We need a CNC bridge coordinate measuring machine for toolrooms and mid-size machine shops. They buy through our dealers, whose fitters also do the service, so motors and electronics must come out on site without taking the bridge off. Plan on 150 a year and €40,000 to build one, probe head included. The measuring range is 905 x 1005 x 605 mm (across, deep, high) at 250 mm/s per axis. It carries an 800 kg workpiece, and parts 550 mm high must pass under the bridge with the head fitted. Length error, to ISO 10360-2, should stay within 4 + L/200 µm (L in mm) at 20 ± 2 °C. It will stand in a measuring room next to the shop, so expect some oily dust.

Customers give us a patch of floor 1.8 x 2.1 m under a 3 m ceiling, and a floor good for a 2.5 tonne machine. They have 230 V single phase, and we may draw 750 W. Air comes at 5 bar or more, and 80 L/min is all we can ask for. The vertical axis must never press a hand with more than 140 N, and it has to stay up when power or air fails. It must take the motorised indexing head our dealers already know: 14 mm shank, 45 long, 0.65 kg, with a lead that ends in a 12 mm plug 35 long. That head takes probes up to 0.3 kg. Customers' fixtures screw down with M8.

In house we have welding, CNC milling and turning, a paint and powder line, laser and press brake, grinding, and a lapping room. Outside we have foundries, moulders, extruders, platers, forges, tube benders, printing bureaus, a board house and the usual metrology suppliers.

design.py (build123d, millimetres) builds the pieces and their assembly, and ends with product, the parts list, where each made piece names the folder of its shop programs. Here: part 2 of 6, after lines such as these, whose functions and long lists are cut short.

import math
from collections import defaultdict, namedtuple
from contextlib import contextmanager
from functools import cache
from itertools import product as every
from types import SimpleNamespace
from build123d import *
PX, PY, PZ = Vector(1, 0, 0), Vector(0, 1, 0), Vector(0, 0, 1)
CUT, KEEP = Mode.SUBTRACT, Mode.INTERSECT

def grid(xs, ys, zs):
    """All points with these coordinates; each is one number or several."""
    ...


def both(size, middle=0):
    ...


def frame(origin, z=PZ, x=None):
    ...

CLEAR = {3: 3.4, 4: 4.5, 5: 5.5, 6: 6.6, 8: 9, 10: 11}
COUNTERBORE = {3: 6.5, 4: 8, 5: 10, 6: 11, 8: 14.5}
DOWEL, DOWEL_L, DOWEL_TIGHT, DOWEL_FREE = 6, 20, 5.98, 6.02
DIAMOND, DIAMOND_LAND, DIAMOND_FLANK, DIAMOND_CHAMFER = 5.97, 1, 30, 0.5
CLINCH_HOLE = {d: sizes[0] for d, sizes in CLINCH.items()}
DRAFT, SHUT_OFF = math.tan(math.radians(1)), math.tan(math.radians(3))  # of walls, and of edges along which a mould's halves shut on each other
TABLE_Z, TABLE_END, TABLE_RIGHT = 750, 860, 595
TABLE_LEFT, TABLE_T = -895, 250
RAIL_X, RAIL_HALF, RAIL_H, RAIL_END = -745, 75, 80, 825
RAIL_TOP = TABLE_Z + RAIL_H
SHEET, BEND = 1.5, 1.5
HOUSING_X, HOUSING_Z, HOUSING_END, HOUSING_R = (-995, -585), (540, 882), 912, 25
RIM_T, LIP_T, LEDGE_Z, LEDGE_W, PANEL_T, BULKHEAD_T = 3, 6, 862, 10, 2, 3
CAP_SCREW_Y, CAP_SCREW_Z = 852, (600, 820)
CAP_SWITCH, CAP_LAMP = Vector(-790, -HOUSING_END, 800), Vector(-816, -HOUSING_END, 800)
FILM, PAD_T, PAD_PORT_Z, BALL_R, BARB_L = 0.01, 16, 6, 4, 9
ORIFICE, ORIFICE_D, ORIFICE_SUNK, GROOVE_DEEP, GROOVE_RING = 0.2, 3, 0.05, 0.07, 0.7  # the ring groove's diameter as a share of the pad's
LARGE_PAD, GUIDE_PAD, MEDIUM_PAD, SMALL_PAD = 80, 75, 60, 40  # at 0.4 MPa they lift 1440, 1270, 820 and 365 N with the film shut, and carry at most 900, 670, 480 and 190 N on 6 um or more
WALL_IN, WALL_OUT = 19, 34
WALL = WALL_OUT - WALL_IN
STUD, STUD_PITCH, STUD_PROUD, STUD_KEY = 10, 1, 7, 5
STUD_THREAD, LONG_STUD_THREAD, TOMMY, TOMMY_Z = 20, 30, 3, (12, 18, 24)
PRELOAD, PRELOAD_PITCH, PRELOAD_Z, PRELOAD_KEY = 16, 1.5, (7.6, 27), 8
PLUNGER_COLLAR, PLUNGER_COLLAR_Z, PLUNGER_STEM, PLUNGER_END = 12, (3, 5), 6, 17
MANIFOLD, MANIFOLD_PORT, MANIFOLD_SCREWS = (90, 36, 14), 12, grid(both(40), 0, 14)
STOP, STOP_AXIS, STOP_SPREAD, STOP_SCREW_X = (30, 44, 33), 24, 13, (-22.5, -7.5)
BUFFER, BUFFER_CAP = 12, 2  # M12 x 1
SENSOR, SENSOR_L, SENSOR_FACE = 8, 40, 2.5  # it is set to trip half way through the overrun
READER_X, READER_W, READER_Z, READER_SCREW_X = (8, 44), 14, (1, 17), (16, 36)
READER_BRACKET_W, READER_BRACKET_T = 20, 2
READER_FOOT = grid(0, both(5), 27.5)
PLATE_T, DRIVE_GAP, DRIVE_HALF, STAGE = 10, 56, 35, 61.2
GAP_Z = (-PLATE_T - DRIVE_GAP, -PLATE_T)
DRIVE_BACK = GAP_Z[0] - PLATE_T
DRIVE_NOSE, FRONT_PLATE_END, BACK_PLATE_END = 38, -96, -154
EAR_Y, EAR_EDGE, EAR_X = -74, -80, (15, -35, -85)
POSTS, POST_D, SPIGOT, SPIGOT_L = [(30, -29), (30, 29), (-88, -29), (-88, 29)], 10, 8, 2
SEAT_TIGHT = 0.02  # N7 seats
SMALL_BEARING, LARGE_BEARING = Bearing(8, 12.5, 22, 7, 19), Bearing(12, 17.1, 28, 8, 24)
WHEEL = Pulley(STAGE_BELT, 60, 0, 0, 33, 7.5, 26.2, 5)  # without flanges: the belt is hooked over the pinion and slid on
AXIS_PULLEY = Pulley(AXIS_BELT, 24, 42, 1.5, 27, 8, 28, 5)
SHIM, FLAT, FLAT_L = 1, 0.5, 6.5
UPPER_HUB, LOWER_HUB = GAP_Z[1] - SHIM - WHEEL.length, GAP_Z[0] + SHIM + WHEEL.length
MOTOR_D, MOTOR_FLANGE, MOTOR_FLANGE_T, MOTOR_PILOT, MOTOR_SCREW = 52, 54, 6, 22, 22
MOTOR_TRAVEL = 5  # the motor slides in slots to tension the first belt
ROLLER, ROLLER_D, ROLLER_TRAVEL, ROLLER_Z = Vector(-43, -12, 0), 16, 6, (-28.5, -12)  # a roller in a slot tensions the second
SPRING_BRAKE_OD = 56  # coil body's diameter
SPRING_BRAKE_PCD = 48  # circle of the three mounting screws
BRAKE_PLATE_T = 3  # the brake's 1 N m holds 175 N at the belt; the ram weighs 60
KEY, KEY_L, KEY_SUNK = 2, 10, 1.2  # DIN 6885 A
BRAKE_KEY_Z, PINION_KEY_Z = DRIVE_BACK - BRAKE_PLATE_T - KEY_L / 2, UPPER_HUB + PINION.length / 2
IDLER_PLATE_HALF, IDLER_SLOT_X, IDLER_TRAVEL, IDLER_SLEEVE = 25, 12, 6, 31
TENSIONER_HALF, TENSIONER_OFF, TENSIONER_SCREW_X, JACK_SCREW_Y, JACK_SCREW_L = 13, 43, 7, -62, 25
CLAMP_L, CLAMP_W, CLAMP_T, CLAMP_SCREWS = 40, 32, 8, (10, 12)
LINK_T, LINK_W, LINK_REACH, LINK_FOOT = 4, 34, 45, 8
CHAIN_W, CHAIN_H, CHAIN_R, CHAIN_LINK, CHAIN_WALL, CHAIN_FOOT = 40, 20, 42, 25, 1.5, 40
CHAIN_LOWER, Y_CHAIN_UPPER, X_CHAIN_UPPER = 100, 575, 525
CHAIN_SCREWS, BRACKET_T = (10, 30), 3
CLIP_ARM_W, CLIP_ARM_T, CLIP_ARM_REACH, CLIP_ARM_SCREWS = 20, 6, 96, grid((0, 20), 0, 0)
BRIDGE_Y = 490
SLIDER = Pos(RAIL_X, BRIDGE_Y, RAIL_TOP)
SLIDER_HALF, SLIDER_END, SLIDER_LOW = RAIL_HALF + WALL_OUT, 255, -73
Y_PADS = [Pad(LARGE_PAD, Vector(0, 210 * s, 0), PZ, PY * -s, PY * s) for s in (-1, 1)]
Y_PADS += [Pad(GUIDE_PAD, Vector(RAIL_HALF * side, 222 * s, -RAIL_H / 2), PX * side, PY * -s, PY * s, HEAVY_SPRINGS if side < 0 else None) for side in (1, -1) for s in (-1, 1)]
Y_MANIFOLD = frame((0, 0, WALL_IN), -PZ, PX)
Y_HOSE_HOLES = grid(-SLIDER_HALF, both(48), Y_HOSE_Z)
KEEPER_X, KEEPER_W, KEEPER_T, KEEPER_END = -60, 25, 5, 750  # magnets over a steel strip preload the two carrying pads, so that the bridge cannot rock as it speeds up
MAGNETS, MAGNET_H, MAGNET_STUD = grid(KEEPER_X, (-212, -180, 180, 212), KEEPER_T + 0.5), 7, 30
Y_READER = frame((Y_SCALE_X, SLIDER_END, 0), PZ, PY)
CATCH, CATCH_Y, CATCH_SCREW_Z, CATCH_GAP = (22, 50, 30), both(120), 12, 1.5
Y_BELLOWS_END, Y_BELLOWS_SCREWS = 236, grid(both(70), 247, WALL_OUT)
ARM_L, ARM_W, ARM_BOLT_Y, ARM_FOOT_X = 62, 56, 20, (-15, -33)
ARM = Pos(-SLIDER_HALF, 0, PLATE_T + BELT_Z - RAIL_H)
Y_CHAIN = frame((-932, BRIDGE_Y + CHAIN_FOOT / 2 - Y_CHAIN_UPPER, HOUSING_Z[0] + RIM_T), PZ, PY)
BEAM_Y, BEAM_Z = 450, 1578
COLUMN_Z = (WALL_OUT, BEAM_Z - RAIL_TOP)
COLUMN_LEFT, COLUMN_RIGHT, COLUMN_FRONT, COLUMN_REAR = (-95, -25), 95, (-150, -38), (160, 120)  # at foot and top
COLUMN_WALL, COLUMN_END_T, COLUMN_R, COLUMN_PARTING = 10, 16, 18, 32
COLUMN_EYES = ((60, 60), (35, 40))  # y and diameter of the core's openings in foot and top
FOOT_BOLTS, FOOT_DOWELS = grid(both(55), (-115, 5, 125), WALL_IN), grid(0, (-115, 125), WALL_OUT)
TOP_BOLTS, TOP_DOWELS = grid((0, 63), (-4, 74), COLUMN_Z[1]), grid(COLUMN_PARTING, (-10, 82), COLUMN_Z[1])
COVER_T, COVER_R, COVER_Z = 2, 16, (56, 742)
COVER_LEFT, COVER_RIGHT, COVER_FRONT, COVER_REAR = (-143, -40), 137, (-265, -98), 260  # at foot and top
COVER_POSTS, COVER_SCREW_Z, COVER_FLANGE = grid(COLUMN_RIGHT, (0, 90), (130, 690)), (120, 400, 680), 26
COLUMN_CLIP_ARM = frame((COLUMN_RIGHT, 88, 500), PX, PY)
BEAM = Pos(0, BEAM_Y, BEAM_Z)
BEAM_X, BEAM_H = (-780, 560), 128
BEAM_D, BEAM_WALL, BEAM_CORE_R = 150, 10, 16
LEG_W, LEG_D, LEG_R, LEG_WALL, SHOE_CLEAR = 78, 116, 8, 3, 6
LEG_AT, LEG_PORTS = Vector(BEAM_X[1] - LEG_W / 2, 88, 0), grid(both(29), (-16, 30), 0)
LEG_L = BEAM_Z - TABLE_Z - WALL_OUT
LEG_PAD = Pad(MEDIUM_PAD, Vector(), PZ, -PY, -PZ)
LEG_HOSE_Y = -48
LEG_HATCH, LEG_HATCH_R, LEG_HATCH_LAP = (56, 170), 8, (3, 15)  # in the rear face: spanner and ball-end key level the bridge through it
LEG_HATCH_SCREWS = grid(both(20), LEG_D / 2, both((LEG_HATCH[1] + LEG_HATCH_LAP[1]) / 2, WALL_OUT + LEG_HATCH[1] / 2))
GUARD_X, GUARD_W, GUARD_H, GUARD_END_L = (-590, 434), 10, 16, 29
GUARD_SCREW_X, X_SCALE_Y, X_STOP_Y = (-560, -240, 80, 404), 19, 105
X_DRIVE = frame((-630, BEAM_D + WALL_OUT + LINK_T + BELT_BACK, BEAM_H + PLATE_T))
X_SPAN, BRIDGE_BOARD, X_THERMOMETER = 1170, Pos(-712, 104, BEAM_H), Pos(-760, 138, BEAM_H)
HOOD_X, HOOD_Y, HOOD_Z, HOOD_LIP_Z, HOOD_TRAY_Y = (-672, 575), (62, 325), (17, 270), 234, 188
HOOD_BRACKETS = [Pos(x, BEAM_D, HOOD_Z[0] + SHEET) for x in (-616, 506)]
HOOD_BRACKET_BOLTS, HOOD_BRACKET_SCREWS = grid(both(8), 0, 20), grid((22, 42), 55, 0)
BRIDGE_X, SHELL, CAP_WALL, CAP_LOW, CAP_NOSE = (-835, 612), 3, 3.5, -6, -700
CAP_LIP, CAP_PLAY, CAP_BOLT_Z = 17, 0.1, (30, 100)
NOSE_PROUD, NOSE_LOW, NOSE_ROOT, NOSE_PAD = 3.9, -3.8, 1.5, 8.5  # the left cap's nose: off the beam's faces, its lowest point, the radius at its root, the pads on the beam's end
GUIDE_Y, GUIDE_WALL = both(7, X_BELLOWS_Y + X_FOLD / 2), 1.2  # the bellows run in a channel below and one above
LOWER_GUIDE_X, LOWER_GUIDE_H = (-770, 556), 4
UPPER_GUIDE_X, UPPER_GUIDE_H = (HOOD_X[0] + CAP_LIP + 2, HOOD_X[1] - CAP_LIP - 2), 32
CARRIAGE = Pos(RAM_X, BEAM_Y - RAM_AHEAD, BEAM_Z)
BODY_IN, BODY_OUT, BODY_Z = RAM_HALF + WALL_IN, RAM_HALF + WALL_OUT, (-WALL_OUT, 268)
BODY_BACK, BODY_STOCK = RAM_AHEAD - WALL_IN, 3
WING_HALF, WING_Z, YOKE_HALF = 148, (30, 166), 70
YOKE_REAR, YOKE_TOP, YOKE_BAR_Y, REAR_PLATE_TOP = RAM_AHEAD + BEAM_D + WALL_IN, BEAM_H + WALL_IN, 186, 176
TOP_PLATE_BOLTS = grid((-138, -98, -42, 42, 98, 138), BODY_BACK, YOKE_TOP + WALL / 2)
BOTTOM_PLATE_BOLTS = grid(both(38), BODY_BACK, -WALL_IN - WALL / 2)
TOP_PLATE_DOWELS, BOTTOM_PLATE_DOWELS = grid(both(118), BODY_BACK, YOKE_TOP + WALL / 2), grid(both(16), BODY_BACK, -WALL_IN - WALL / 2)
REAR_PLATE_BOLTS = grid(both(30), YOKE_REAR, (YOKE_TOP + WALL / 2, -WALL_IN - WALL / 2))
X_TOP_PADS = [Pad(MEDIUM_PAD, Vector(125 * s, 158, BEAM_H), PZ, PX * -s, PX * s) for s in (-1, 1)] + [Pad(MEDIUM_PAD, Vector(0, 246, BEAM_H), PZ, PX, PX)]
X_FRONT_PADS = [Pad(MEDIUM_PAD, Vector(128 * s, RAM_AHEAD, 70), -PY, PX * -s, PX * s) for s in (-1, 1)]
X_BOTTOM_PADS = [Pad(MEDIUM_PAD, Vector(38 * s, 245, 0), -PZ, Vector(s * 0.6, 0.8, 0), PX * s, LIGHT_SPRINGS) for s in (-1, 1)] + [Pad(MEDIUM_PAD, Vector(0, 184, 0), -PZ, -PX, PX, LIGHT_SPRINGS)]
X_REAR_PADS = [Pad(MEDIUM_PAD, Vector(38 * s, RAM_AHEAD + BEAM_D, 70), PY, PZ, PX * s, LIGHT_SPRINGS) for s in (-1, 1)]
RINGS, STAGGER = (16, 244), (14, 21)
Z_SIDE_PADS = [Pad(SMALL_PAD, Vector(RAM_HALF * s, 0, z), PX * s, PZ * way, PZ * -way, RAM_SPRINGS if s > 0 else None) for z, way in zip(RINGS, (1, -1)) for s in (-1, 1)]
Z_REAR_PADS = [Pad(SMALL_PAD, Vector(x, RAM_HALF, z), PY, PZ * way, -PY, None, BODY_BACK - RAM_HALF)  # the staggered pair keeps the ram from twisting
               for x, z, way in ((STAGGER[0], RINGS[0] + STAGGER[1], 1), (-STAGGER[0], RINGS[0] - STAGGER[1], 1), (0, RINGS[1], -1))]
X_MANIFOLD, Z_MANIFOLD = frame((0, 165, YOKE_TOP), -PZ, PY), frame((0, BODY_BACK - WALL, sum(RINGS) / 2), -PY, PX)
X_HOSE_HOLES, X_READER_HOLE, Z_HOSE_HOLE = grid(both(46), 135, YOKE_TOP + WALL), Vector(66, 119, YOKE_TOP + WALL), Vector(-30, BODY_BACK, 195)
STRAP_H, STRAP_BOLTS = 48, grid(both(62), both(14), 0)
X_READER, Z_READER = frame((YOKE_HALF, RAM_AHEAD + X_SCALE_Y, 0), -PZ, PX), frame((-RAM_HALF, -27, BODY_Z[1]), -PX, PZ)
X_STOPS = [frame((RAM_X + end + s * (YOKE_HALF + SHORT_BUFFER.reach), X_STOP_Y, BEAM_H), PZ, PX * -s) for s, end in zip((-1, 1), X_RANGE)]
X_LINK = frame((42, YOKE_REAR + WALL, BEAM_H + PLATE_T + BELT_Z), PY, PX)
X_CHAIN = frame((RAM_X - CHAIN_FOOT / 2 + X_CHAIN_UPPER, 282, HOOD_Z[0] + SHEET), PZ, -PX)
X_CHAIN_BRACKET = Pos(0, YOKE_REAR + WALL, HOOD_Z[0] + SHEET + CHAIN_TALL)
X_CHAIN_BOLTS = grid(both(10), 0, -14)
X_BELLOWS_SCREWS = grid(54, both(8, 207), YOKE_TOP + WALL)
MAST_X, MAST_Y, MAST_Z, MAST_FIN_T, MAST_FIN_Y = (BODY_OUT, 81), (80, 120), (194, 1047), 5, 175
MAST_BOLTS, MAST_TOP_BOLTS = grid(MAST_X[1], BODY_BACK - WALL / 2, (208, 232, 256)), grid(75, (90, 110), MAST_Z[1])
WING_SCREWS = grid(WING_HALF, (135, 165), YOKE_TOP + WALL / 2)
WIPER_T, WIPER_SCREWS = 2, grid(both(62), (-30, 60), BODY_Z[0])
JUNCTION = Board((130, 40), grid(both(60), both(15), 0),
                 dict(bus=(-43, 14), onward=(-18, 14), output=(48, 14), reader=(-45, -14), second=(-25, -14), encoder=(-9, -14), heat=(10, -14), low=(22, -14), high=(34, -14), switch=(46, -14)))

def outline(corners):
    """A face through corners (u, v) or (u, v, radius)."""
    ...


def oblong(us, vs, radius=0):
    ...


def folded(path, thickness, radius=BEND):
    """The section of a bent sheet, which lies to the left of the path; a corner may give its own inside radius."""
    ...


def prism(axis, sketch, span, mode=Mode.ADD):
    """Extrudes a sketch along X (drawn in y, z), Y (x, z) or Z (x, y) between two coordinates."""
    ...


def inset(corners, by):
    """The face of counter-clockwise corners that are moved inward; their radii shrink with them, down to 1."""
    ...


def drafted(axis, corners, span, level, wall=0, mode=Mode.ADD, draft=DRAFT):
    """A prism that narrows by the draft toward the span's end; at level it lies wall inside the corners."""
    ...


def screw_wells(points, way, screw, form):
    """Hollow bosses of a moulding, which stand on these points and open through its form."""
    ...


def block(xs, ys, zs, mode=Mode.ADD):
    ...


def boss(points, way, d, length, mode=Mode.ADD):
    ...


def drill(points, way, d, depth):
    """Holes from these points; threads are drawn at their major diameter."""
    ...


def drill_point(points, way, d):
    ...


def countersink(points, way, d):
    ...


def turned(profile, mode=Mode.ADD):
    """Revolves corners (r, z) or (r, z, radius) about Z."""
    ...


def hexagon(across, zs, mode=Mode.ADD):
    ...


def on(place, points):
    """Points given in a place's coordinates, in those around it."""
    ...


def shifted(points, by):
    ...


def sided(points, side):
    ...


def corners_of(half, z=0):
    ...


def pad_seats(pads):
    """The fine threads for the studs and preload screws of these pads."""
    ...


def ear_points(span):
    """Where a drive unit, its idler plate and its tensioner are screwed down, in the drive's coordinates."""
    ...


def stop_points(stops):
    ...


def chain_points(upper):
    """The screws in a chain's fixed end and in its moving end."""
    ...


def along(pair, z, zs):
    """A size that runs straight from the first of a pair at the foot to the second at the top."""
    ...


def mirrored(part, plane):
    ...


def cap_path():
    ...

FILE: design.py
@cache
def make_rear_housing_cap():  # the twin of the front one
    with BuildPart() as cap:
        prism("Z", folded(cap_path(), SHEET, HOUSING_R - SHEET), (HOUSING_Z[0], HOUSING_Z[1] - SHEET))
        block(both(5, HOUSING_X[1]), (0, TABLE_END + 2), (0, TABLE_Z + 2), CUT)  # clears the granite
        drill(grid(HOUSING_X[0], CAP_SCREW_Y, CAP_SCREW_Z), PX, CLEAR[4], SHEET)
        drill(grid(HOUSING_X[1], CAP_SCREW_Y, CAP_SCREW_Z[1]), -PX, CLEAR[4], SHEET)
    return cap.part


def make_front_housing_cap():
    with BuildPart() as cap:
        add(mirrored(make_rear_housing_cap(), Plane.XZ))
        block(both(9.6, CAP_SWITCH.X), both(5, CAP_SWITCH.Y), both(6.45, CAP_SWITCH.Z), CUT)  # 19.2 x 12.9 for a snap-in rocker switch
        drill([CAP_LAMP], PY, 8.2, SHEET)
    return cap.part


def make_housing_cap_top():
    middle = sum(HOUSING_X) / 2
    with BuildPart() as top:
        prism("Z", outline([(x - middle, y - HOUSING_END, r) for (x, y), r in zip(cap_path(), (0, HOUSING_R, HOUSING_R, 0))]), (-SHEET, 0))
    return top.part


# ---------------------------------------------------------------- Air bearings
def groove(at):
    return [(at - 2 * GROOVE_DEEP, -GROOVE_DEEP), (at + 2 * GROOVE_DEEP, -GROOVE_DEEP), (at, GROOVE_DEEP)]


def air_pad(d):
    r = GROOVE_RING * d / 2
    seat = BALL_R * math.sqrt(2)  # a 90 degree cone puts the ball's centre in the pad's back face
    with BuildPart() as pad:
        turned([(0, 0), (d / 2 - 0.5, 0), (d / 2, 0.5), (d / 2, PAD_T - 4), (d / 2 - 4, PAD_T), (seat, PAD_T), (0, PAD_T - seat)])
        drill([(d / 2, 0, PAD_PORT_Z)], -PX, 5, 7)
        drill([(d / 2, 0, PAD_PORT_Z)], -PX, 4.2, d / 2 + 2)
        drill_point([(-2, 0, PAD_PORT_Z)], -PX, 4.2)
        drill([(0, 0, 0)], PZ, ORIFICE_D, PAD_PORT_Z - 1)  # seat of the orifice
        turned(groove(r), CUT)  # a ring and a cross spread the air under the face
        for axis in "XY":
            prism(axis, outline(groove(0)), both(r), CUT)
    return pad.part


def make_large_air_pad():
    return air_pad(LARGE_PAD)


def make_guide_air_pad():
    return air_pad(GUIDE_PAD)


def make_medium_air_pad():
    return air_pad(MEDIUM_PAD)


def make_small_air_pad():
    return air_pad(SMALL_PAD)


def key_socket(top, across, deep):
    drill([(0, 0, top)], -PZ, across, deep + 2)
    drill_point([(0, 0, top - deep - 2)], -PZ, across)
    hexagon(across, (top - deep, top), CUT)


def stud_end(reach):
    return reach - PAD_T + STUD_PROUD


def ball_stud(reach, thread):
    """Origin: the ball's centre."""
    end, r = stud_end(reach), STUD / 2
    with BuildPart() as stud:
        turned([(0, -BALL_R), (BALL_R, -BALL_R, BALL_R - 0.001), (BALL_R, end - thread - 1), (r, end - thread), (r, end - 0.8), (r - 0.8, end), (0, end)])
        key_socket(end, STUD_KEY, 4)
    return stud.part


def make_ball_stud():
    return ball_stud(WALL_OUT, STUD_THREAD)


TOMMY_HOLES = [(PZ * z, PX.rotate(Axis.Z, 60 * k)) for k, z in enumerate(TOMMY_Z)]


def make_long_ball_stud():
    """The beam covers its key socket: on the machine it is set by a tommy bar and locked by a nut inside the carriage, from the ram channel's open end."""
    with BuildPart() as stud:
        add(ball_stud(Z_REAR_PADS[0].reach, LONG_STUD_THREAD))
        for at, way in TOMMY_HOLES:
            drill([at - way * STUD], way, TOMMY, 2 * STUD)
    return stud.part


def make_preload_plunger():
    stem, collar, (low, high) = PLUNGER_STEM / 2 - 0.02, PLUNGER_COLLAR / 2, PLUNGER_COLLAR_Z
    with BuildPart() as plunger:
        turned([(0, -BALL_R), (BALL_R, -BALL_R, BALL_R - 0.001), (BALL_R, low), (collar, low), (collar, high), (stem, high), (stem, PLUNGER_END - 0.5), (stem - 0.5, PLUNGER_END), (0, PLUNGER_END)])
    return plunger.part


def make_preload_screw():
    r, (low, high) = PRELOAD / 2, PRELOAD_Z
    with BuildPart() as screw:
        turned([(PLUNGER_STEM / 2, low), (r - 1, low), (r, low + 1), (r, high - 1), (r - 1, high), (PLUNGER_STEM / 2, high)])
        key_socket(high, PRELOAD_KEY, 5)
    return screw.part


# ---------------------------------------------------------------- Drive unit, stops and readers
def bearing_seats(face, way):
    for x, bearing in ((0, LARGE_BEARING), (-STAGE, SMALL_BEARING)):
        drill([(x, 0, face)], way, bearing.outside - SEAT_TIGHT, bearing.width)
        drill([(x, 0, face)], way, bearing.shoulder, PLATE_T)
        countersink([(x, 0, face)], way, bearing.outside + 1)
    drill(shifted(POSTS, PZ * face), way, SPIGOT, SPIGOT_L + 0.3)  # the posts' spigots keep both plates' seats in line


def plate_slots(points, travel, width, angle=0):
    with BuildSketch() as slots:
        with Locations(*points):
            SlotCenterToCenter(travel, width, rotation=angle)
    prism("Z", slots.sketch, (-PLATE_T, 0), CUT)


def make_drive_front_plate():
    h = DRIVE_HALF
    with BuildPart() as plate:
        prism("Z", outline([(DRIVE_NOSE, h, 5), (FRONT_PLATE_END, h, 5), (FRONT_PLATE_END, EAR_EDGE, 5), (EAR_X[0] + 10, EAR_EDGE, 5), (DRIVE_NOSE, -h, 10)]), (-PLATE_T, 0))
        bearing_seats(-PLATE_T, PZ)
        drill(POSTS, -PZ, 5, PLATE_T)
        drill(grid(EAR_X, EAR_Y, 0), -PZ, CLEAR[5], PLATE_T)
        plate_slots([ROLLER], ROLLER_TRAVEL, CLEAR[5], 90)
    return plate.part


BRAKE_SCREWS = [Vector(SPRING_BRAKE_PCD / 2, 0, 0).rotate(Axis.Z, 90 + 120 * k) for k in range(3)]


def make_drive_back_plate():
    with BuildPart() as plate:
        prism("Z", oblong((BACK_PLATE_END, DRIVE_NOSE), both(DRIVE_HALF), 5), (-PLATE_T, 0))
        bearing_seats(0, -PZ)
        drill(POSTS, -PZ, CLEAR[5], PLATE_T)
        plate_slots([(-2 * STAGE, 0, 0)], MOTOR_TRAVEL, MOTOR_PILOT + 0.1)
        plate_slots(grid(both(MOTOR_SCREW, -2 * STAGE), both(MOTOR_SCREW), 0), MOTOR_TRAVEL, CLEAR[4])
        drill(shifted(BRAKE_SCREWS, PX * -STAGE), -PZ, 3, PLATE_T)
    return plate.part


def make_drive_post():
    r, bore, spigot, middle = POST_D / 2, CLEAR[5] / 2, SPIGOT / 2 - 0.01, DRIVE_GAP / 2
    half = [(bore, -SPIGOT_L), (spigot - 0.3, -SPIGOT_L), (spigot, 0.3 - SPIGOT_L), (spigot, 0), (r, 0)]
    with BuildPart() as post:
        turned(half + [(x, 2 * middle - z) for x, z in half[::-1]])
    return post.part


def collared_shaft(d, ends, collar_d, collar, flats):
    """The journals are ground to k5; they are drawn at the nominal size"""
    r = d / 2
    with BuildPart() as shaft:
        turned([(0, ends[0]), (r - 0.5, ends[0]), (r, ends[0] + 0.5), (r, collar[0]), (collar_d / 2, collar[0]), (collar_d / 2, collar[1]), (r, collar[1]), (r, ends[1] - 0.5), (r - 0.5, ends[1]), (0, ends[1])])
        for span in flats:  # for set screws
            block((r - FLAT, r), both(r), span, CUT)
    return shaft.part


OUTPUT_FLATS = [both(FLAT_L / 2, z) for z in (UPPER_HUB + WHEEL.hub_l / 2, SHIM + AXIS_PULLEY.hub_l / 2)]
MIDDLE_FLATS = [both(FLAT_L / 2, LOWER_HUB - WHEEL.hub_l / 2)]


def make_output_shaft():
    return collared_shaft(LARGE_BEARING.bore, (GAP_Z[0] - LARGE_BEARING.width, SHIM + AXIS_PULLEY.length), 15, (GAP_Z[0], UPPER_HUB), OUTPUT_FLATS)


def make_middle_shaft():
    with BuildPart() as shaft:
        add(collared_shaft(SMALL_BEARING.bore, (DRIVE_BACK - 16, GAP_Z[1] + SMALL_BEARING.width), 11, (LOWER_HUB, UPPER_HUB), MIDDLE_FLATS))
        for z in (BRAKE_KEY_Z, PINION_KEY_Z):
            key_form(z, 0, CUT)
    return shaft.part


def key_form(z, play, mode=Mode.ADD):
    floor = SMALL_BEARING.bore / 2 - KEY_SUNK
    with BuildSketch() as plan:
        with Locations((0, z)):
            SlotOverall(KEY_L - play, KEY - play, rotation=90)
    prism("X", plan.sketch, (floor, floor + KEY), mode)


def make_brake_plate():
    """The steel face that the brake's disc rubs on"""
    with BuildPart() as plate:
        boss([(0, 0, 0)], -PZ, SPRING_BRAKE_OD, BRAKE_PLATE_T)
        drill([(0, 0, 0)], -PZ, 16, BRAKE_PLATE_T)
        drill(BRAKE_SCREWS, -PZ, CLEAR[3], BRAKE_PLATE_T)
    return plate.part


def make_idler_plate():
    h = IDLER_PLATE_HALF
    with BuildPart() as plate:
        prism("Z", outline([(-h, EAR_EDGE, 4), (h, EAR_EDGE, 4), (h, 20, 15), (-h, 20, 15)]), (-PLATE_T, 0))
        drill([(0, 0, 0)], -PZ, 8, PLATE_T)
        plate_slots(grid(both(IDLER_SLOT_X), EAR_Y, 0), IDLER_TRAVEL, CLEAR[5])
    return plate.part


def make_tensioner():
    with BuildPart() as tensioner:
        block(both(TENSIONER_HALF), (EAR_EDGE, JACK_SCREW_Y + 8), (-PLATE_T, 0))
        drill(grid(both(TENSIONER_SCREW_X), EAR_Y, 0), -PZ, CLEAR[5], PLATE_T)
        drill([(TENSIONER_HALF, JACK_SCREW_Y, -PLATE_T / 2)], -PX, 5, 2 * TENSIONER_HALF)
        for side in (-1, 1):  # 12 of thread stay between the two counterbores
            drill([(side * TENSIONER_HALF, JACK_SCREW_Y, -PLATE_T / 2)], PX * -side, 6, 7)
    return tensioner.part


LINK_FOOT_SCREWS = corners_of((LINK_FOOT, CLAMP_SCREWS[1]))


def make_belt_link():
    """Takes the belt's pull; across it the belt itself yields."""
    with BuildPart() as link:
        prism("Z", oblong((-2 * LINK_FOOT, LINK_REACH + CLAMP_L / 2), both(LINK_W / 2), 3), (0, LINK_T))
        drill(LINK_FOOT_SCREWS, PZ, CLEAR[4], LINK_T)
        drill(shifted(corners_of(CLAMP_SCREWS), PX * LINK_REACH), PZ, 4, LINK_T)
    return link.part


def make_end_stop():
    length, width, height = STOP
    with BuildPart() as stop:
        block((-length, 0), both(width / 2), (0, height))
        drill(grid(STOP_SCREW_X, 0, 0), PZ, CLEAR[5], height)
        drill(grid(STOP_SCREW_X, 0, height), -PZ, COUNTERBORE[5], 6)
        drill([(0, -STOP_SPREAD, STOP_AXIS)], -PX, BUFFER, length)
        drill([(0, STOP_SPREAD, STOP_AXIS)], -PX, SENSOR, length)
    return stop.part


def make_clip_arm():
    with BuildPart() as arm:
        block((-CLIP_ARM_W / 2, CLIP_ARM_REACH + CLIP_ARM_W / 2), both(CLIP_ARM_W / 2), (0, CLIP_ARM_T))
        drill(CLIP_ARM_SCREWS, PZ, CLEAR[4], CLIP_ARM_T)
        drill([(CLIP_ARM_REACH, 0, 0)], PZ, 5, CLIP_ARM_T)
    return arm.part


def make_reader_bracket():
    with BuildPart() as bracket:
        prism("Y", folded([(0, WALL_OUT), (0, READER_Z[1]), (READER_X[1], READER_Z[1])], READER_BRACKET_T, READER_BRACKET_T), both(READER_BRACKET_W / 2))
        drill(READER_FOOT, PX, CLEAR[4], READER_BRACKET_T)
        drill(grid(READER_SCREW_X, 0, READER_Z[1]), PZ, CLEAR[3], READER_BRACKET_T)
    return bracket.part


# ---------------------------------------------------------------- Slider, column, beam and leg
Y_LINK = frame((-ARM_L, 0, 0), -PX, -PY)
CATCH_SCREWS = grid(0, both(14), CATCH_SCREW_Z)


def slider_channel():
    """The as-cast room round the rail, with its draft."""
    top, low = RAIL_HALF + WALL_IN, RAIL_HALF + WALL_IN + 1.5 * DRAFT * (WALL_IN - SLIDER_LOW + 10)
    return outline([(-low, SLIDER_LOW - 10), (low, SLIDER_LOW - 10), (top, WALL_IN, 6), (-top, WALL_IN, 6)])


def make_slider():
    with BuildPart() as slider:
        block(both(SLIDER_HALF), both(SLIDER_END), (SLIDER_LOW, WALL_OUT))
        prism("Y", slider_channel(), both(SLIDER_END), CUT)
        pad_seats(Y_PADS)
        drill(FOOT_BOLTS, PZ, CLEAR[8], WALL)
        drill(FOOT_DOWELS, -PZ, DOWEL_FREE, WALL)
        drill([(COLUMN_PARTING, COLUMN_EYES[0][0], WALL_OUT)], -PZ, 18, WALL)  # the leg's air hose
        drill(on(Y_MANIFOLD * Pos(0, 0, -MANIFOLD[2]), MANIFOLD_SCREWS), PZ, 4, WALL)
        drill([Vector(p.X, s * p.Y, p.Z) for p in Y_BELLOWS_SCREWS for s in (-1, 1)], -PZ, 4, WALL)
        drill(on(Y_READER, READER_FOOT), -PY, 4, 10)
        drill(Y_HOSE_HOLES, PX, 12, WALL + 4)
        drill([(p.X, p.Y, WALL_OUT) for p in MAGNETS], -PZ, 6, WALL)
        drill(on(ARM, grid(0, both(ARM_BOLT_Y), 0)), PX, 6, WALL + 1)
        drill([p + Vector(SLIDER_HALF, y, 0) for p in CATCH_SCREWS for y in CATCH_Y], -PX, 5, 10)
    return slider.part


def make_keeper_strip():
    with BuildPart() as strip:
        block(both(KEEPER_W / 2), both(KEEPER_END), (0, KEEPER_T))
    return strip.part


def make_tip_catch():
    """Runs just under the inner rim's ledge"""
    top = LEDGE_Z - RAIL_TOP - CATCH_GAP
    with BuildPart() as catch:
        block((0, CATCH[0]), both(CATCH[1] / 2), (top - CATCH[2], top))
        drill(CATCH_SCREWS, PX, CLEAR[5], CATCH[0])
    return catch.part


def make_drive_arm():
    with BuildPart() as arm:
        block((-ARM_L, 0), both(ARM_W / 2), both(LINK_W / 2))
        drill(grid(0, both(ARM_BOLT_Y), 0), -PX, CLEAR[6], ARM_L)
        drill(grid(-ARM_L, both(ARM_BOLT_Y), 0), PX, COUNTERBORE[6], 25)
        drill(on(Y_LINK, LINK_FOOT_SCREWS), PX, 4, 11)
        drill(grid(ARM_FOOT_X, 0, -LINK_W / 2), PZ, 4, 11)
    return arm.part


def make_y_chain_bracket():
    ends = on((SLIDER * ARM).inverse() * Y_CHAIN, chain_points(Y_CHAIN_UPPER)[1])
    drop, low, top = TABLE_LEFT - 5 - RAIL_X + SLIDER_HALF, ends[0].Z, -LINK_W / 2 - BRACKET_T
    with BuildPart() as bracket:
        prism("Y", folded([(ends[0].X - 12, low), (drop, low), (drop, top), (-5, top)], BRACKET_T, BRACKET_T), both(CHAIN_FOOT / 2))
        drill(ends, PZ, CLEAR[4], BRACKET_T)
        drill(grid(ARM_FOOT_X, 0, top), PZ, CLEAR[4], BRACKET_T)
    return bracket.part


def make_y_bellows_plate():
    with BuildPart() as plate:
        top = COVER_Z[0] - 2
        prism("X", folded([(Y_BELLOWS_END - 2, top), (Y_BELLOWS_END - 2, WALL_OUT), (SLIDER_END, WALL_OUT)], 2, 2), both(SLIDER_HALF + 10))
        drill(Y_BELLOWS_SCREWS, PZ, CLEAR[4], 2)
    return plate.part


def column_section(z, wall=0):
    """Front and rear walls lean in from the parting by the draft."""
    left, front, rear = (along(pair, z, COLUMN_Z) + wall * s for pair, s in ((COLUMN_LEFT, 1), (COLUMN_FRONT, 1), (COLUMN_REAR, -1)))
    right, r = COLUMN_RIGHT - wall, COLUMN_R - wall
    a, b = (1.5 * DRAFT * abs(x - COLUMN_PARTING) for x in (left, right))
    return Pos(0, 0, z) * outline([(left, front + a, r), (COLUMN_PARTING, front), (right, front + b, r), (right, rear - b, r), (COLUMN_PARTING, rear), (left, rear - a, r)])


def column_room():
    with BuildPart() as room:
        loft([column_section(z, COLUMN_WALL) for z in (COLUMN_Z[0] + COLUMN_END_T, COLUMN_Z[1] - COLUMN_END_T)], ruled=True)
        fillet([edge for end in (0, -1) for edge in room.faces().sort_by(Axis.Z)[end].edges()], 5)
    return room.part


def diamond():
    """The flanks of a diamond pin's head; they run on past its lands, which face along X."""
    head, slope = DIAMOND / 2, math.tan(math.radians(DIAMOND_FLANK))
    ridge = DIAMOND_LAND / 2 + head * slope
    return outline([(-ridge / slope, 0), (0, -ridge), (ridge / slope, 0), (0, ridge)])


def make_diamond_pin():
    """The shank lies below the origin, the head above it"""
    half, shank, head, lead = DOWEL_L / 2, DOWEL / 2, DIAMOND / 2, DIAMOND_CHAMFER
    with BuildPart() as pin:
        turned([(0, 0), (head, 0), (head, half - lead), (head - lead, half), (0, half)])
        prism("Z", diamond(), (0, half), KEEP)
        turned([(0, -half), (shank - lead, -half), (shank, lead - half), (shank, 0), (0, 0)])
    return pin.part


def make_column():
    with BuildPart() as column:
        loft([column_section(z) for z in COLUMN_Z], ruled=True)
        add(column_room(), mode=CUT)
        for (y, d), z, way in zip(COLUMN_EYES, COLUMN_Z, (PZ, -PZ)):
            drill([(COLUMN_PARTING, y, z)], way, d, COLUMN_END_T + 1)
        drill(shifted(FOOT_BOLTS, PZ * WALL), PZ, 8, COLUMN_END_T + 1)
        drill(FOOT_DOWELS, PZ, DOWEL_TIGHT, COLUMN_END_T + 1)
        drill(TOP_BOLTS, -PZ, 10, COLUMN_END_T + 1)
        drill(TOP_DOWELS, -PZ, DOWEL_TIGHT, COLUMN_END_T + 1)
        drill(COVER_POSTS + on(COLUMN_CLIP_ARM, CLIP_ARM_SCREWS), -PX, 4, COLUMN_WALL + 1)
    return column.part


COVER_LEAN = Vector(COVER_Z[0] - COVER_Z[1], 0, COVER_LEFT[1] - COVER_LEFT[0]).normalized()  # square to the left wall, outward
COVER_SEAM_Y = COVER_REAR - COVER_FLANGE / 2 - 2
COVER_LEFT_SCREWS = [Vector(along(COVER_LEFT, z, COVER_Z), COVER_SEAM_Y, z) for z in COVER_SCREW_Z]
COVER_RIGHT_SCREWS = grid(COVER_RIGHT, COVER_SEAM_Y, COVER_SCREW_Z)


def column_skin(depth, fronts, radius, rear_corners):
    """Three sides of the column's covers and the two rounded corners between them."""
    (low, high), shift = COVER_Z, depth / -COVER_LEAN.X
    with BuildPart() as form:
        prism("Y", outline([(COVER_LEFT[0] + shift, low), (COVER_RIGHT - depth, low), (COVER_RIGHT - depth, high), (COVER_LEFT[1] + shift, high)]), (min(fronts), COVER_REAR))
        prism("X", outline([(fronts[0], low), (COVER_REAR, low), (COVER_REAR, high), (fronts[1], high)]), (-200, 200), KEEP)
        middle = form.faces().sort_by(Axis.Y)[-1 if rear_corners else 0]
        fillet(middle.edges().sort_by(SortBy.LENGTH)[-2:], radius)
    sides = ShapeList(f for f in form.faces() if abs(f.normal_at().Z) < 0.9).sort_by(Axis.Y)
    return sides[1:] if rear_corners else sides[:-1]


def make_column_cover():
    with BuildPart() as cover:
        thicken(column_skin(0, COVER_FRONT, COVER_R + COVER_T, False), -COVER_T)
        drill(shifted(COVER_POSTS, PX * (COVER_RIGHT - COLUMN_RIGHT)) + COVER_RIGHT_SCREWS, -PX, CLEAR[4], COVER_T)
        drill(COVER_LEFT_SCREWS, -COVER_LEAN, CLEAR[4], COVER_T)
    return cover.part


def make_column_cover_top():
    left, front, rear, r = COVER_LEFT[1], COVER_FRONT[1], BEAM_Y - BRIDGE_Y - 0.5, COVER_R + COVER_T
    with BuildPart() as top:
        prism("Z", outline([(left, rear), (left, front, r), (COVER_RIGHT, front, r), (COVER_RIGHT, rear)]), (0, COVER_T))
    return top.part


def make_column_rear_panel():
    with BuildPart() as panel:
        thicken(column_skin(COVER_T, [COVER_REAR - COVER_FLANGE] * 2, 2 * COVER_T, True), -COVER_T)
        drill(COVER_RIGHT_SCREWS, -PX, CLINCH_HOLE[4], 2 * COVER_T)
        drill(COVER_LEFT_SCREWS, -COVER_LEAN, CLINCH_HOLE[4], 2 * COVER_T)
    return panel.part


BEAM_BOLTS, BEAM_DOWELS = on(BEAM.inverse() * SLIDER, TOP_BOLTS), on(BEAM.inverse() * SLIDER, TOP_DOWELS)
BEAM_HOSE = on(BEAM.inverse() * SLIDER, [(COLUMN_PARTING, COLUMN_EYES[1][0], COLUMN_Z[1])])[0]
LEG_BOLTS = shifted(LEG_PORTS, LEG_AT)
LEFT_CAP_SCREWS = grid(BEAM_X[0], (BEAM_WALL / 2, BEAM_D - BEAM_WALL / 2), CAP_BOLT_Z)
RIGHT_CAP_SCREWS = grid(BEAM_X[1], BEAM_D - BEAM_WALL / 2, CAP_BOLT_Z)


def beam_core():
    return oblong((BEAM_WALL, BEAM_D - BEAM_WALL), (BEAM_WALL, BEAM_H - BEAM_WALL), BEAM_CORE_R)

def make_beam():
    with BuildPart() as beam:
        block(BEAM_X, (0, BEAM_D), (0, BEAM_H))
        prism("X", beam_core(), BEAM_X, CUT)
        for bolts, size, access in ((BEAM_BOLTS, 10, 18), (LEG_BOLTS, 6, 12)):
            drill(bolts, PZ, CLEAR[size], BEAM_WALL)
            drill(shifted(bolts, PZ * BEAM_H), -PZ, access, BEAM_WALL)  # for the driver
        drill(BEAM_DOWELS, PZ, DOWEL_FREE, BEAM_WALL)
        drill([BEAM_HOSE, LEG_AT + PY * 8], PZ, 12, BEAM_WALL)
        drill(on(X_DRIVE, ear_points(X_SPAN)) + stop_points(X_STOPS), -PZ, 5, BEAM_WALL + 4)
        drill(grid(GUARD_SCREW_X, GUARD_W / 2, 0), PZ, 3, 11)
        drill(on(BRIDGE_BOARD, JUNCTION.holes), -PZ, 3, BEAM_WALL + 6)
        drill([p for place in HOOD_BRACKETS for p in on(place, HOOD_BRACKET_BOLTS)], -PY, 4, BEAM_WALL)
        drill(LEFT_CAP_SCREWS, PX, 5, 12)
        drill(RIGHT_CAP_SCREWS, -PX, 5, 12)
    return beam.part


def make_scale_guard():
    with BuildPart() as guard:
        block(GUARD_X, (0, GUARD_W), (-GUARD_H, 0))
        drill(grid(GUARD_SCREW_X, GUARD_W / 2, 0), -PZ, CLEAR[3], GUARD_H)
        countersink(grid(GUARD_SCREW_X, GUARD_W / 2, -GUARD_H), PZ, 6.72)
    return guard.part


def make_leg():
    w, d = LEG_W / 2 - LEG_WALL, LEG_D / 2 - LEG_WALL
    with BuildPart() as leg:
        with BuildSketch() as section:
            RectangleRounded(LEG_W, LEG_D, LEG_R)
            RectangleRounded(2 * w, 2 * d, LEG_R - LEG_WALL, mode=CUT)
            with Locations(*[(math.copysign(w - 6, p.X), p.Y) for p in LEG_PORTS]):  # screw ribs
                RectangleRounded(15, 12, 1.4)
        extrude(amount=LEG_L)
        prism("Y", oblong(both(LEG_HATCH[0] / 2), (-20, LEG_HATCH[1]), LEG_HATCH_R), (d, LEG_D / 2), CUT)
        drill(shifted(LEG_HATCH_SCREWS[1::2], PZ * -WALL_OUT), -PY, 3, LEG_WALL)
        drill(LEG_PORTS, PZ, 6, 14)
        drill(shifted(LEG_PORTS, PZ * LEG_L), -PZ, 6, 18)
    return leg.part


def make_leg_shoe():
    with BuildPart() as shoe:
        prism("Z", oblong(both(LEG_W / 2), both(LEG_D / 2), LEG_R), (SHOE_CLEAR, WALL_OUT))
        prism("Z", oblong(both(LEG_W / 2 - LEG_WALL), both(LEG_D / 2 - LEG_WALL), 7), (SHOE_CLEAR, WALL_IN), CUT)
        pad_seats([LEG_PAD])
        drill(shifted(LEG_PORTS, PZ * WALL_IN), PZ, CLEAR[6], WALL)
        drill(shifted(LEG_PORTS, PZ * WALL_IN), PZ, COUNTERBORE[6], 7)
        drill([(0, LEG_HOSE_Y, WALL_IN)], PZ, 10.5, WALL)
        drill(LEG_HATCH_SCREWS[::2], -PY, 3, 7)
    return shoe.part


def make_leg_hatch():
    (width, height), (side, end) = LEG_HATCH, LEG_HATCH_LAP
    with BuildPart() as hatch:
        prism("Y", oblong(both(width / 2 + side), both(height / 2 + end, WALL_OUT + height / 2), 3), (LEG_D / 2, LEG_D / 2 + SHEET))
        drill(LEG_HATCH_SCREWS, PY, CLEAR[3], SHEET)
    return hatch.part


def bellows_guide(span, floor, rim):
    (front, rear), web = GUIDE_Y, floor + math.copysign(GUIDE_WALL, rim - floor)
    prism("X", outline([(front, floor, 0.5), (rear, floor, 0.5), (rear, rim, 0.5), (rear - GUIDE_WALL, rim, 0.5), (rear - GUIDE_WALL, web, 0.5),
                        (front + GUIDE_WALL, web, 0.5), (front + GUIDE_WALL, rim, 0.5), (front, rim, 0.5)]), span)


def make_lower_bellows_guide():
    """Carries the bellows between the two pad tracks, and passes under the carriage"""
    with BuildPart() as guide:
        bellows_guide(LOWER_GUIDE_X, BEAM_H, BEAM_H + LOWER_GUIDE_H)
    return guide.part


def make_upper_bellows_guide():
    with BuildPart() as guide:
        bellows_guide(UPPER_GUIDE_X, HOOD_Z[1] - SHEET, HOOD_Z[1] - SHEET - UPPER_GUIDE_H)
    return guide.part


def make_beam_cover_bracket():
    """The same at both ends of the beam; the two holes that lie toward its middle are used"""
    end = HOOD_BRACKET_SCREWS[-1]
    with BuildPart() as bracket:
        prism("X", folded([(0, 30), (0, 0), (end.Y, 0)], BRACKET_T, BRACKET_T), both(15))
        prism("Z", oblong(both(end.X + 8), both(10, end.Y), 3), (0, BRACKET_T))
        drill(HOOD_BRACKET_BOLTS, PY, CLEAR[4], BRACKET_T)
        drill(HOOD_BRACKET_SCREWS + sided(HOOD_BRACKET_SCREWS, -1), PZ, 4, BRACKET_T)
    return bracket.part


HOOD_SCREWS = [p for place, inward in zip(HOOD_BRACKETS, (1, -1)) for p in on(place, sided(HOOD_BRACKET_SCREWS, inward))]


def make_beam_cover():
    (front, rear), (low, top) = HOOD_Y, HOOD_Z
    with BuildPart() as cover:
        prism("X", folded([(HOOD_TRAY_Y, low), (rear, low), (rear, top), (front, top), (front, HOOD_LIP_Z)], SHEET, 2.5), HOOD_X)
        drill(on(X_CHAIN, chain_points(X_CHAIN_UPPER)[0]) + HOOD_SCREWS, -PZ, CLEAR[4], SHEET)
    return cover.part


SEAMS = (HOOD_X[0] - 2 * CAP_PLAY, HOOD_X[1] + 2 * CAP_PLAY)


def cap_lip(seam, inward):
    """Everything beyond a cap's seam but the lip that the beam cover sits on."""
    (front, rear), (low, top), reach = HOOD_Y, HOOD_Z, (seam, seam + inward * CAP_LIP)
    lip = [(front, HOOD_LIP_Z), (front + 30, HOOD_LIP_Z), (front + 30, low + 2), (rear, low + 2), (rear, top, 4), (front, top, 4)]
    with BuildPart() as spare:
        block(reach, (-20, rear + 5), (-20, top + 5))
        drafted("X", lip, reach, seam, SHEET + CAP_PLAY, CUT)
    return spare.part


def left_cap_body(wall=0):
    """The outside of the cap without its nose, or with wall its inside; both run on below its lower edge."""
    (front, rear), top, left, seam = HOOD_Y, HOOD_Z[1], BRIDGE_X[0], SEAMS[0]
    with BuildPart() as body:
        drafted("X", [(front, -18), (rear, -18), (rear, top, 7), (front, top, 7)], (seam + CAP_LIP + wall, left + wall), seam, wall)
        if not wall:
            fillet(body.faces().sort_by(Axis.X)[0].edges().sort_by(Axis.Z)[1:], 3)
        prism("Y", inset([(left, top + 10), (left, 115, 20), (left + 47, -20), (0, -20), (0, top + 10)], wall), (0, rear + 5), KEEP)
        if wall:
            fillet(body.edges(), wall / 2)
    return body.part


def left_cap_nose(wall=0):
    """Round the beam's end; or with wall its inside, whose rounded corners clear the beam's sharp ones."""
    front, top, end = -NOSE_PROUD, BEAM_H + NOSE_PROUD, BEAM_X[0]
    with BuildPart() as nose:
        drafted("X", [(front, -15), (100, -15), (100, top), (front, top) if wall else (front, top, NOSE_PROUD)], (CAP_NOSE + wall, end - CAP_WALL + wall), end, wall)
        if wall:
            fillet(nose.edges(), wall / 2)
    return nose.part


@cache
def left_cap_form():
    """The cap is open below, where its edge leans for the mould"""
    with BuildPart() as form:
        add(left_cap_body())
        add(left_cap_nose())
        fillet([edge for edge in form.edges(Select.NEW) if edge.center().X < CAP_NOSE - 1 and edge.center().Z > 0], NOSE_ROOT)
        rim = [(x, NOSE_LOW - SHUT_OFF * (x - CAP_NOSE)) for x in (BRIDGE_X[0], SEAMS[0] + CAP_LIP)]
        prism("Y", outline(rim + [(x, -30) for x, _ in rim[::-1]]), (-10, HOOD_Y[1] + 5), CUT)
    return form.part


def left_cap_edge():
    """The cap's front edge in (x, z): up the nose's end and round the strip beside the window to the seam. Its steps lean for the mould"""
    seam, end = SEAMS[0], SEAMS[0] + CAP_LIP
    low, high = BEAM_H + NOSE_PROUD + DRAFT * (CAP_NOSE - BEAM_X[0]) + NOSE_ROOT, HOOD_LIP_Z - 0.5
    return [(CAP_NOSE, -50), (CAP_NOSE, low), (end, low + SHUT_OFF * (end - CAP_NOSE)), (end, high - SHUT_OFF * CAP_LIP), (seam, high)]


def make_left_beam_cap():
    front, edge = HOOD_Y[0], left_cap_edge()
    (_, low), (seam, high) = edge[0], edge[-1]
    with BuildPart() as spare:
        add(cap_lip(seam, 1))
        block((seam, seam + CAP_LIP), (front - 5, front + 10), (0, high), CUT)  # left edge of the window
        prism("Y", outline(edge + [(seam + 2 * CAP_LIP, high), (seam + 2 * CAP_LIP, low)]), (-10, front + 10))
    with BuildPart() as cap:
        add(left_cap_form())
        for room in (left_cap_body(CAP_WALL), left_cap_nose(SHELL), spare.part):
            add(room, mode=CUT)
        screw_wells(LEFT_CAP_SCREWS[2:], -PX, 5, left_cap_form())
        boss(LEFT_CAP_SCREWS[:2], -PX, NOSE_PAD, CAP_WALL - SHELL)
        drill(LEFT_CAP_SCREWS[:2], -PX, CLEAR[5], CAP_WALL)
    return cap.part


def right_cap_block(corners, end, level, wall, edge=0):
    """The cap's body or its nose, bevelled below; or with wall its inside. edge: the radius round the end's upper edges."""
    (low, top), right = HOOD_Z, BRIDGE_X[1]
    with BuildPart() as form:
        drafted("X", corners, (SEAMS[1] - CAP_LIP - wall, end - wall), level, wall)
        if edge:
            fillet(form.faces().sort_by(Axis.X)[-1].edges().sort_by(Axis.Z)[3:], edge)
        prism("Y", inset([(0, -20), (right - 30, -20), (right + 1, low + 5), (right + 1, top + 10), (0, top + 10)], wall), (0, HOOD_Y[1] + 5), KEEP)
        if wall:
            fillet(form.edges(), wall / 2)
    return form.part


@cache
def right_cap_form(wall=0):
    """The outside of the cap, or with wall its inside."""
    (front, rear), (low, top), right = HOOD_Y, HOOD_Z, BRIDGE_X[1]
    body = [(front, CAP_LOW), (rear - 60, CAP_LOW), (rear, low), (rear, top, 5), (front, top, 5)]
    nose = [(6, CAP_LOW + 2), (100, CAP_LOW + 2), (100, BEAM_H), (6, BEAM_H, 4)]  # before the beam's end
    if wall:
        body, nose = ([corner[:2] for corner in corners] for corners in (body, nose))
    with BuildPart() as form:
        add([right_cap_block(body, right, SEAMS[1], wall, 0 if wall else 3), right_cap_block(nose, right - 12, BEAM_X[1], wall)])
    return form.part


def right_cap_edge():
    """The cap's edge in (x, y): along the nose's end and back to the seam. The step leans for the mould."""
    step = HOOD_Y[0] - 1
    return [(BEAM_X[1], -50), (BEAM_X[1], step - SHUT_OFF * (SEAMS[1] - BEAM_X[1])), (SEAMS[1], step)]


def make_right_beam_cap():
    edge = right_cap_edge()
    with BuildPart() as spare:
        add(cap_lip(SEAMS[1], -1))
        prism("Z", outline(edge + [(SEAMS[1], edge[0][1])]), (CAP_LOW - 5, BEAM_H + 5), CUT)
    with BuildPart() as cap:
        add(right_cap_form())
        add(right_cap_form(CAP_WALL), mode=CUT)
        add(spare.part, mode=CUT)
        screw_wells(RIGHT_CAP_SCREWS, PX, 5, right_cap_form())
    return cap.part


# ---------------------------------------------------------------- Carriage, tower and ram
STRAPS = [frame((0, -BODY_IN, z), -PY, PX) for z in RINGS]


def carriage_casting():
    """The carriage body as poured: a channel for the ram with a wing at each side, drawn toward the front."""
    back, front, wall = BODY_BACK + BODY_STOCK, -BODY_IN - BODY_STOCK, BODY_BACK - WALL
    lean, inside = DRAFT * (back - front), 1.2 * DRAFT * (wall - front)
    tip, ends = BODY_OUT + 1.5, both((BODY_Z[1] - BODY_Z[0]) / 2 + 1.5, sum(BODY_Z) / 2)
    with BuildPart() as casting:
        prism("Z", outline([(-WING_HALF, back), (-WING_HALF + 0.4, wall, 2), (-tip - DRAFT * (wall - front), wall, 5), (-tip, front), (-BODY_IN - inside, front), (-BODY_IN, wall, 5),
                            (BODY_IN, wall, 5), (BODY_IN + inside, front), (tip, front), (tip + DRAFT * (wall - front), wall, 5), (WING_HALF - 0.4, wall, 2), (WING_HALF, back)]), (ends[0] - 10, ends[1] + 10))
        prism("X", outline([(back, ends[0] - lean), (back, ends[1] + lean), (front, ends[1]), (front, ends[0])]), both(WING_HALF), KEEP)
        for side, (z, far) in every((-1, 1), zip(WING_Z, (-100, 400))):  # the wings end above and below
            loft([Plane.XZ.offset(-y) * oblong((side * (tip + DRAFT * (y - front)), side * 200), (z + math.copysign(DRAFT * (back - y), -far), far), 5) for y in (back, wall - 10)], mode=CUT)
    return casting.part


def make_carriage_body():
    with BuildPart() as body:
        add(carriage_casting())
        block(both(WING_HALF), (-BODY_IN, BODY_BACK), BODY_Z, KEEP)
        for side in (-1, 1):  # faces for the masts and the lock nuts
            block((side * BODY_OUT, side * WING_HALF), (-BODY_IN, BODY_BACK), (MAST_Z[0] - 2, BODY_Z[1]), CUT)
            drill([(side * BODY_OUT, 0, RINGS[0])], PX * side, 36, 10)
            drill(shifted(sided(MAST_BOLTS, side), PX * side * (BODY_OUT - MAST_X[1])), PX * -side, 6, 15)
        pad_seats(X_FRONT_PADS + Z_SIDE_PADS + Z_REAR_PADS)
        drill(TOP_PLATE_BOLTS + BOTTOM_PLATE_BOLTS, -PY, CLEAR[6], WALL)
        drill(TOP_PLATE_DOWELS + BOTTOM_PLATE_DOWELS, -PY, DOWEL_TIGHT, WALL)
        drill([p for strap in STRAPS for p in on(strap, STRAP_BOLTS)], PY, 6, 13)
        drill(on(Z_MANIFOLD * Pos(0, 0, -MANIFOLD[2]), MANIFOLD_SCREWS), PY, 4, WALL)
        drill([Z_HOSE_HOLE], -PY, 12, WALL)
        drill(on(Z_READER, READER_FOOT), -PZ, 4, 10)
        drill(WIPER_SCREWS, PZ, 4, 10)
    return body.part


def make_ram_strap():
    with BuildPart() as strap:
        block(both(BODY_OUT), both(STRAP_H / 2), (0, WALL))
        drill([(0, 0, 0)], PZ, PRELOAD, WALL)
        drill(STRAP_BOLTS, PZ, CLEAR[6], WALL)
    return strap.part


def dowel_holes(points):
    """Blind reamed holes in the edge of a carriage plate."""
    deep = DOWEL_L / 2 + 2
    drill(points, PY, DOWEL_FREE, deep)
    drill_point(shifted(points, PY * deep), PY, DOWEL_FREE)


def make_carriage_top_plate():
    w, n = WING_HALF, YOKE_HALF
    with BuildPart() as plate:
        prism("Z", outline([(-w, BODY_BACK), (w, BODY_BACK), (w, YOKE_BAR_Y, 10), (n, YOKE_BAR_Y, 7), (n, YOKE_REAR), (-n, YOKE_REAR), (-n, YOKE_BAR_Y, 7), (-w, YOKE_BAR_Y, 10)]), (YOKE_TOP, YOKE_TOP + WALL))
        pad_seats(X_TOP_PADS)
        drill(TOP_PLATE_BOLTS, PY, 6, 13)
        dowel_holes(TOP_PLATE_DOWELS)
        drill([p for p in REAR_PLATE_BOLTS if p.Z > 0], -PY, 6, 15)
        drill(X_HOSE_HOLES, -PZ, 11, WALL)
        drill([X_READER_HOLE], -PZ, 9, WALL)
        drill(on(X_MANIFOLD * Pos(0, 0, -MANIFOLD[2]), MANIFOLD_SCREWS), PZ, 4, WALL)
        drill([p for side in (-1, 1) for p in sided(X_BELLOWS_SCREWS, side)], -PZ, 4, WALL)
        for side in (-1, 1):
            drill(sided(WING_SCREWS, side), PX * -side, 4, 11)
    return plate.part


def make_carriage_bottom_plate():
    with BuildPart() as plate:
        block(both(YOKE_HALF), (BODY_BACK, YOKE_REAR), (-WALL_OUT, -WALL_IN))
        pad_seats(X_BOTTOM_PADS)
        drill(BOTTOM_PLATE_BOLTS, PY, 6, 13)
        dowel_holes(BOTTOM_PLATE_DOWELS)
        drill([p for p in REAR_PLATE_BOLTS if p.Z < 0], -PY, 6, 15)
        drill(on(X_READER, READER_FOOT), -PX, 4, 10)
    return plate.part


def make_carriage_rear_plate():
    with BuildPart() as plate:
        block(both(YOKE_HALF), (YOKE_REAR, YOKE_REAR + WALL), (-WALL_OUT, REAR_PLATE_TOP))
        pad_seats(X_REAR_PADS)
        drill(REAR_PLATE_BOLTS, PY, CLEAR[6], WALL)
        drill(shifted(REAR_PLATE_BOLTS, PY * WALL), -PY, COUNTERBORE[6], 7)
        drill(on(X_LINK, LINK_FOOT_SCREWS) + on(X_CHAIN_BRACKET, X_CHAIN_BOLTS), -PY, 4, WALL)
    return plate.part


def make_x_chain_bracket():
    ends = on((CARRIAGE * X_CHAIN_BRACKET).inverse() * BEAM * X_CHAIN, chain_points(X_CHAIN_UPPER)[1])
    with BuildPart() as bracket:
        prism("X", folded([(ends[0].Y + 12, BRACKET_T), (0, BRACKET_T), (0, -22)], BRACKET_T, BRACKET_T), both(CHAIN_FOOT / 2))
        drill(ends, PZ, CLEAR[4], BRACKET_T)
        drill(X_CHAIN_BOLTS, PY, CLEAR[4], BRACKET_T)
    return bracket.part


X_BELLOWS_PLATE = Pos(YOKE_HALF, X_BELLOWS_SCREWS[0].Y + 8, YOKE_TOP + WALL)


def make_x_bellows_plate():
    with BuildPart() as plate:
        prism("Y", folded([(-24, 0), (0, 0), (0, 68)], 2, 2), both(14))
        drill(on(X_BELLOWS_PLATE.inverse(), X_BELLOWS_SCREWS), PZ, CLEAR[4], 2)
    return plate.part
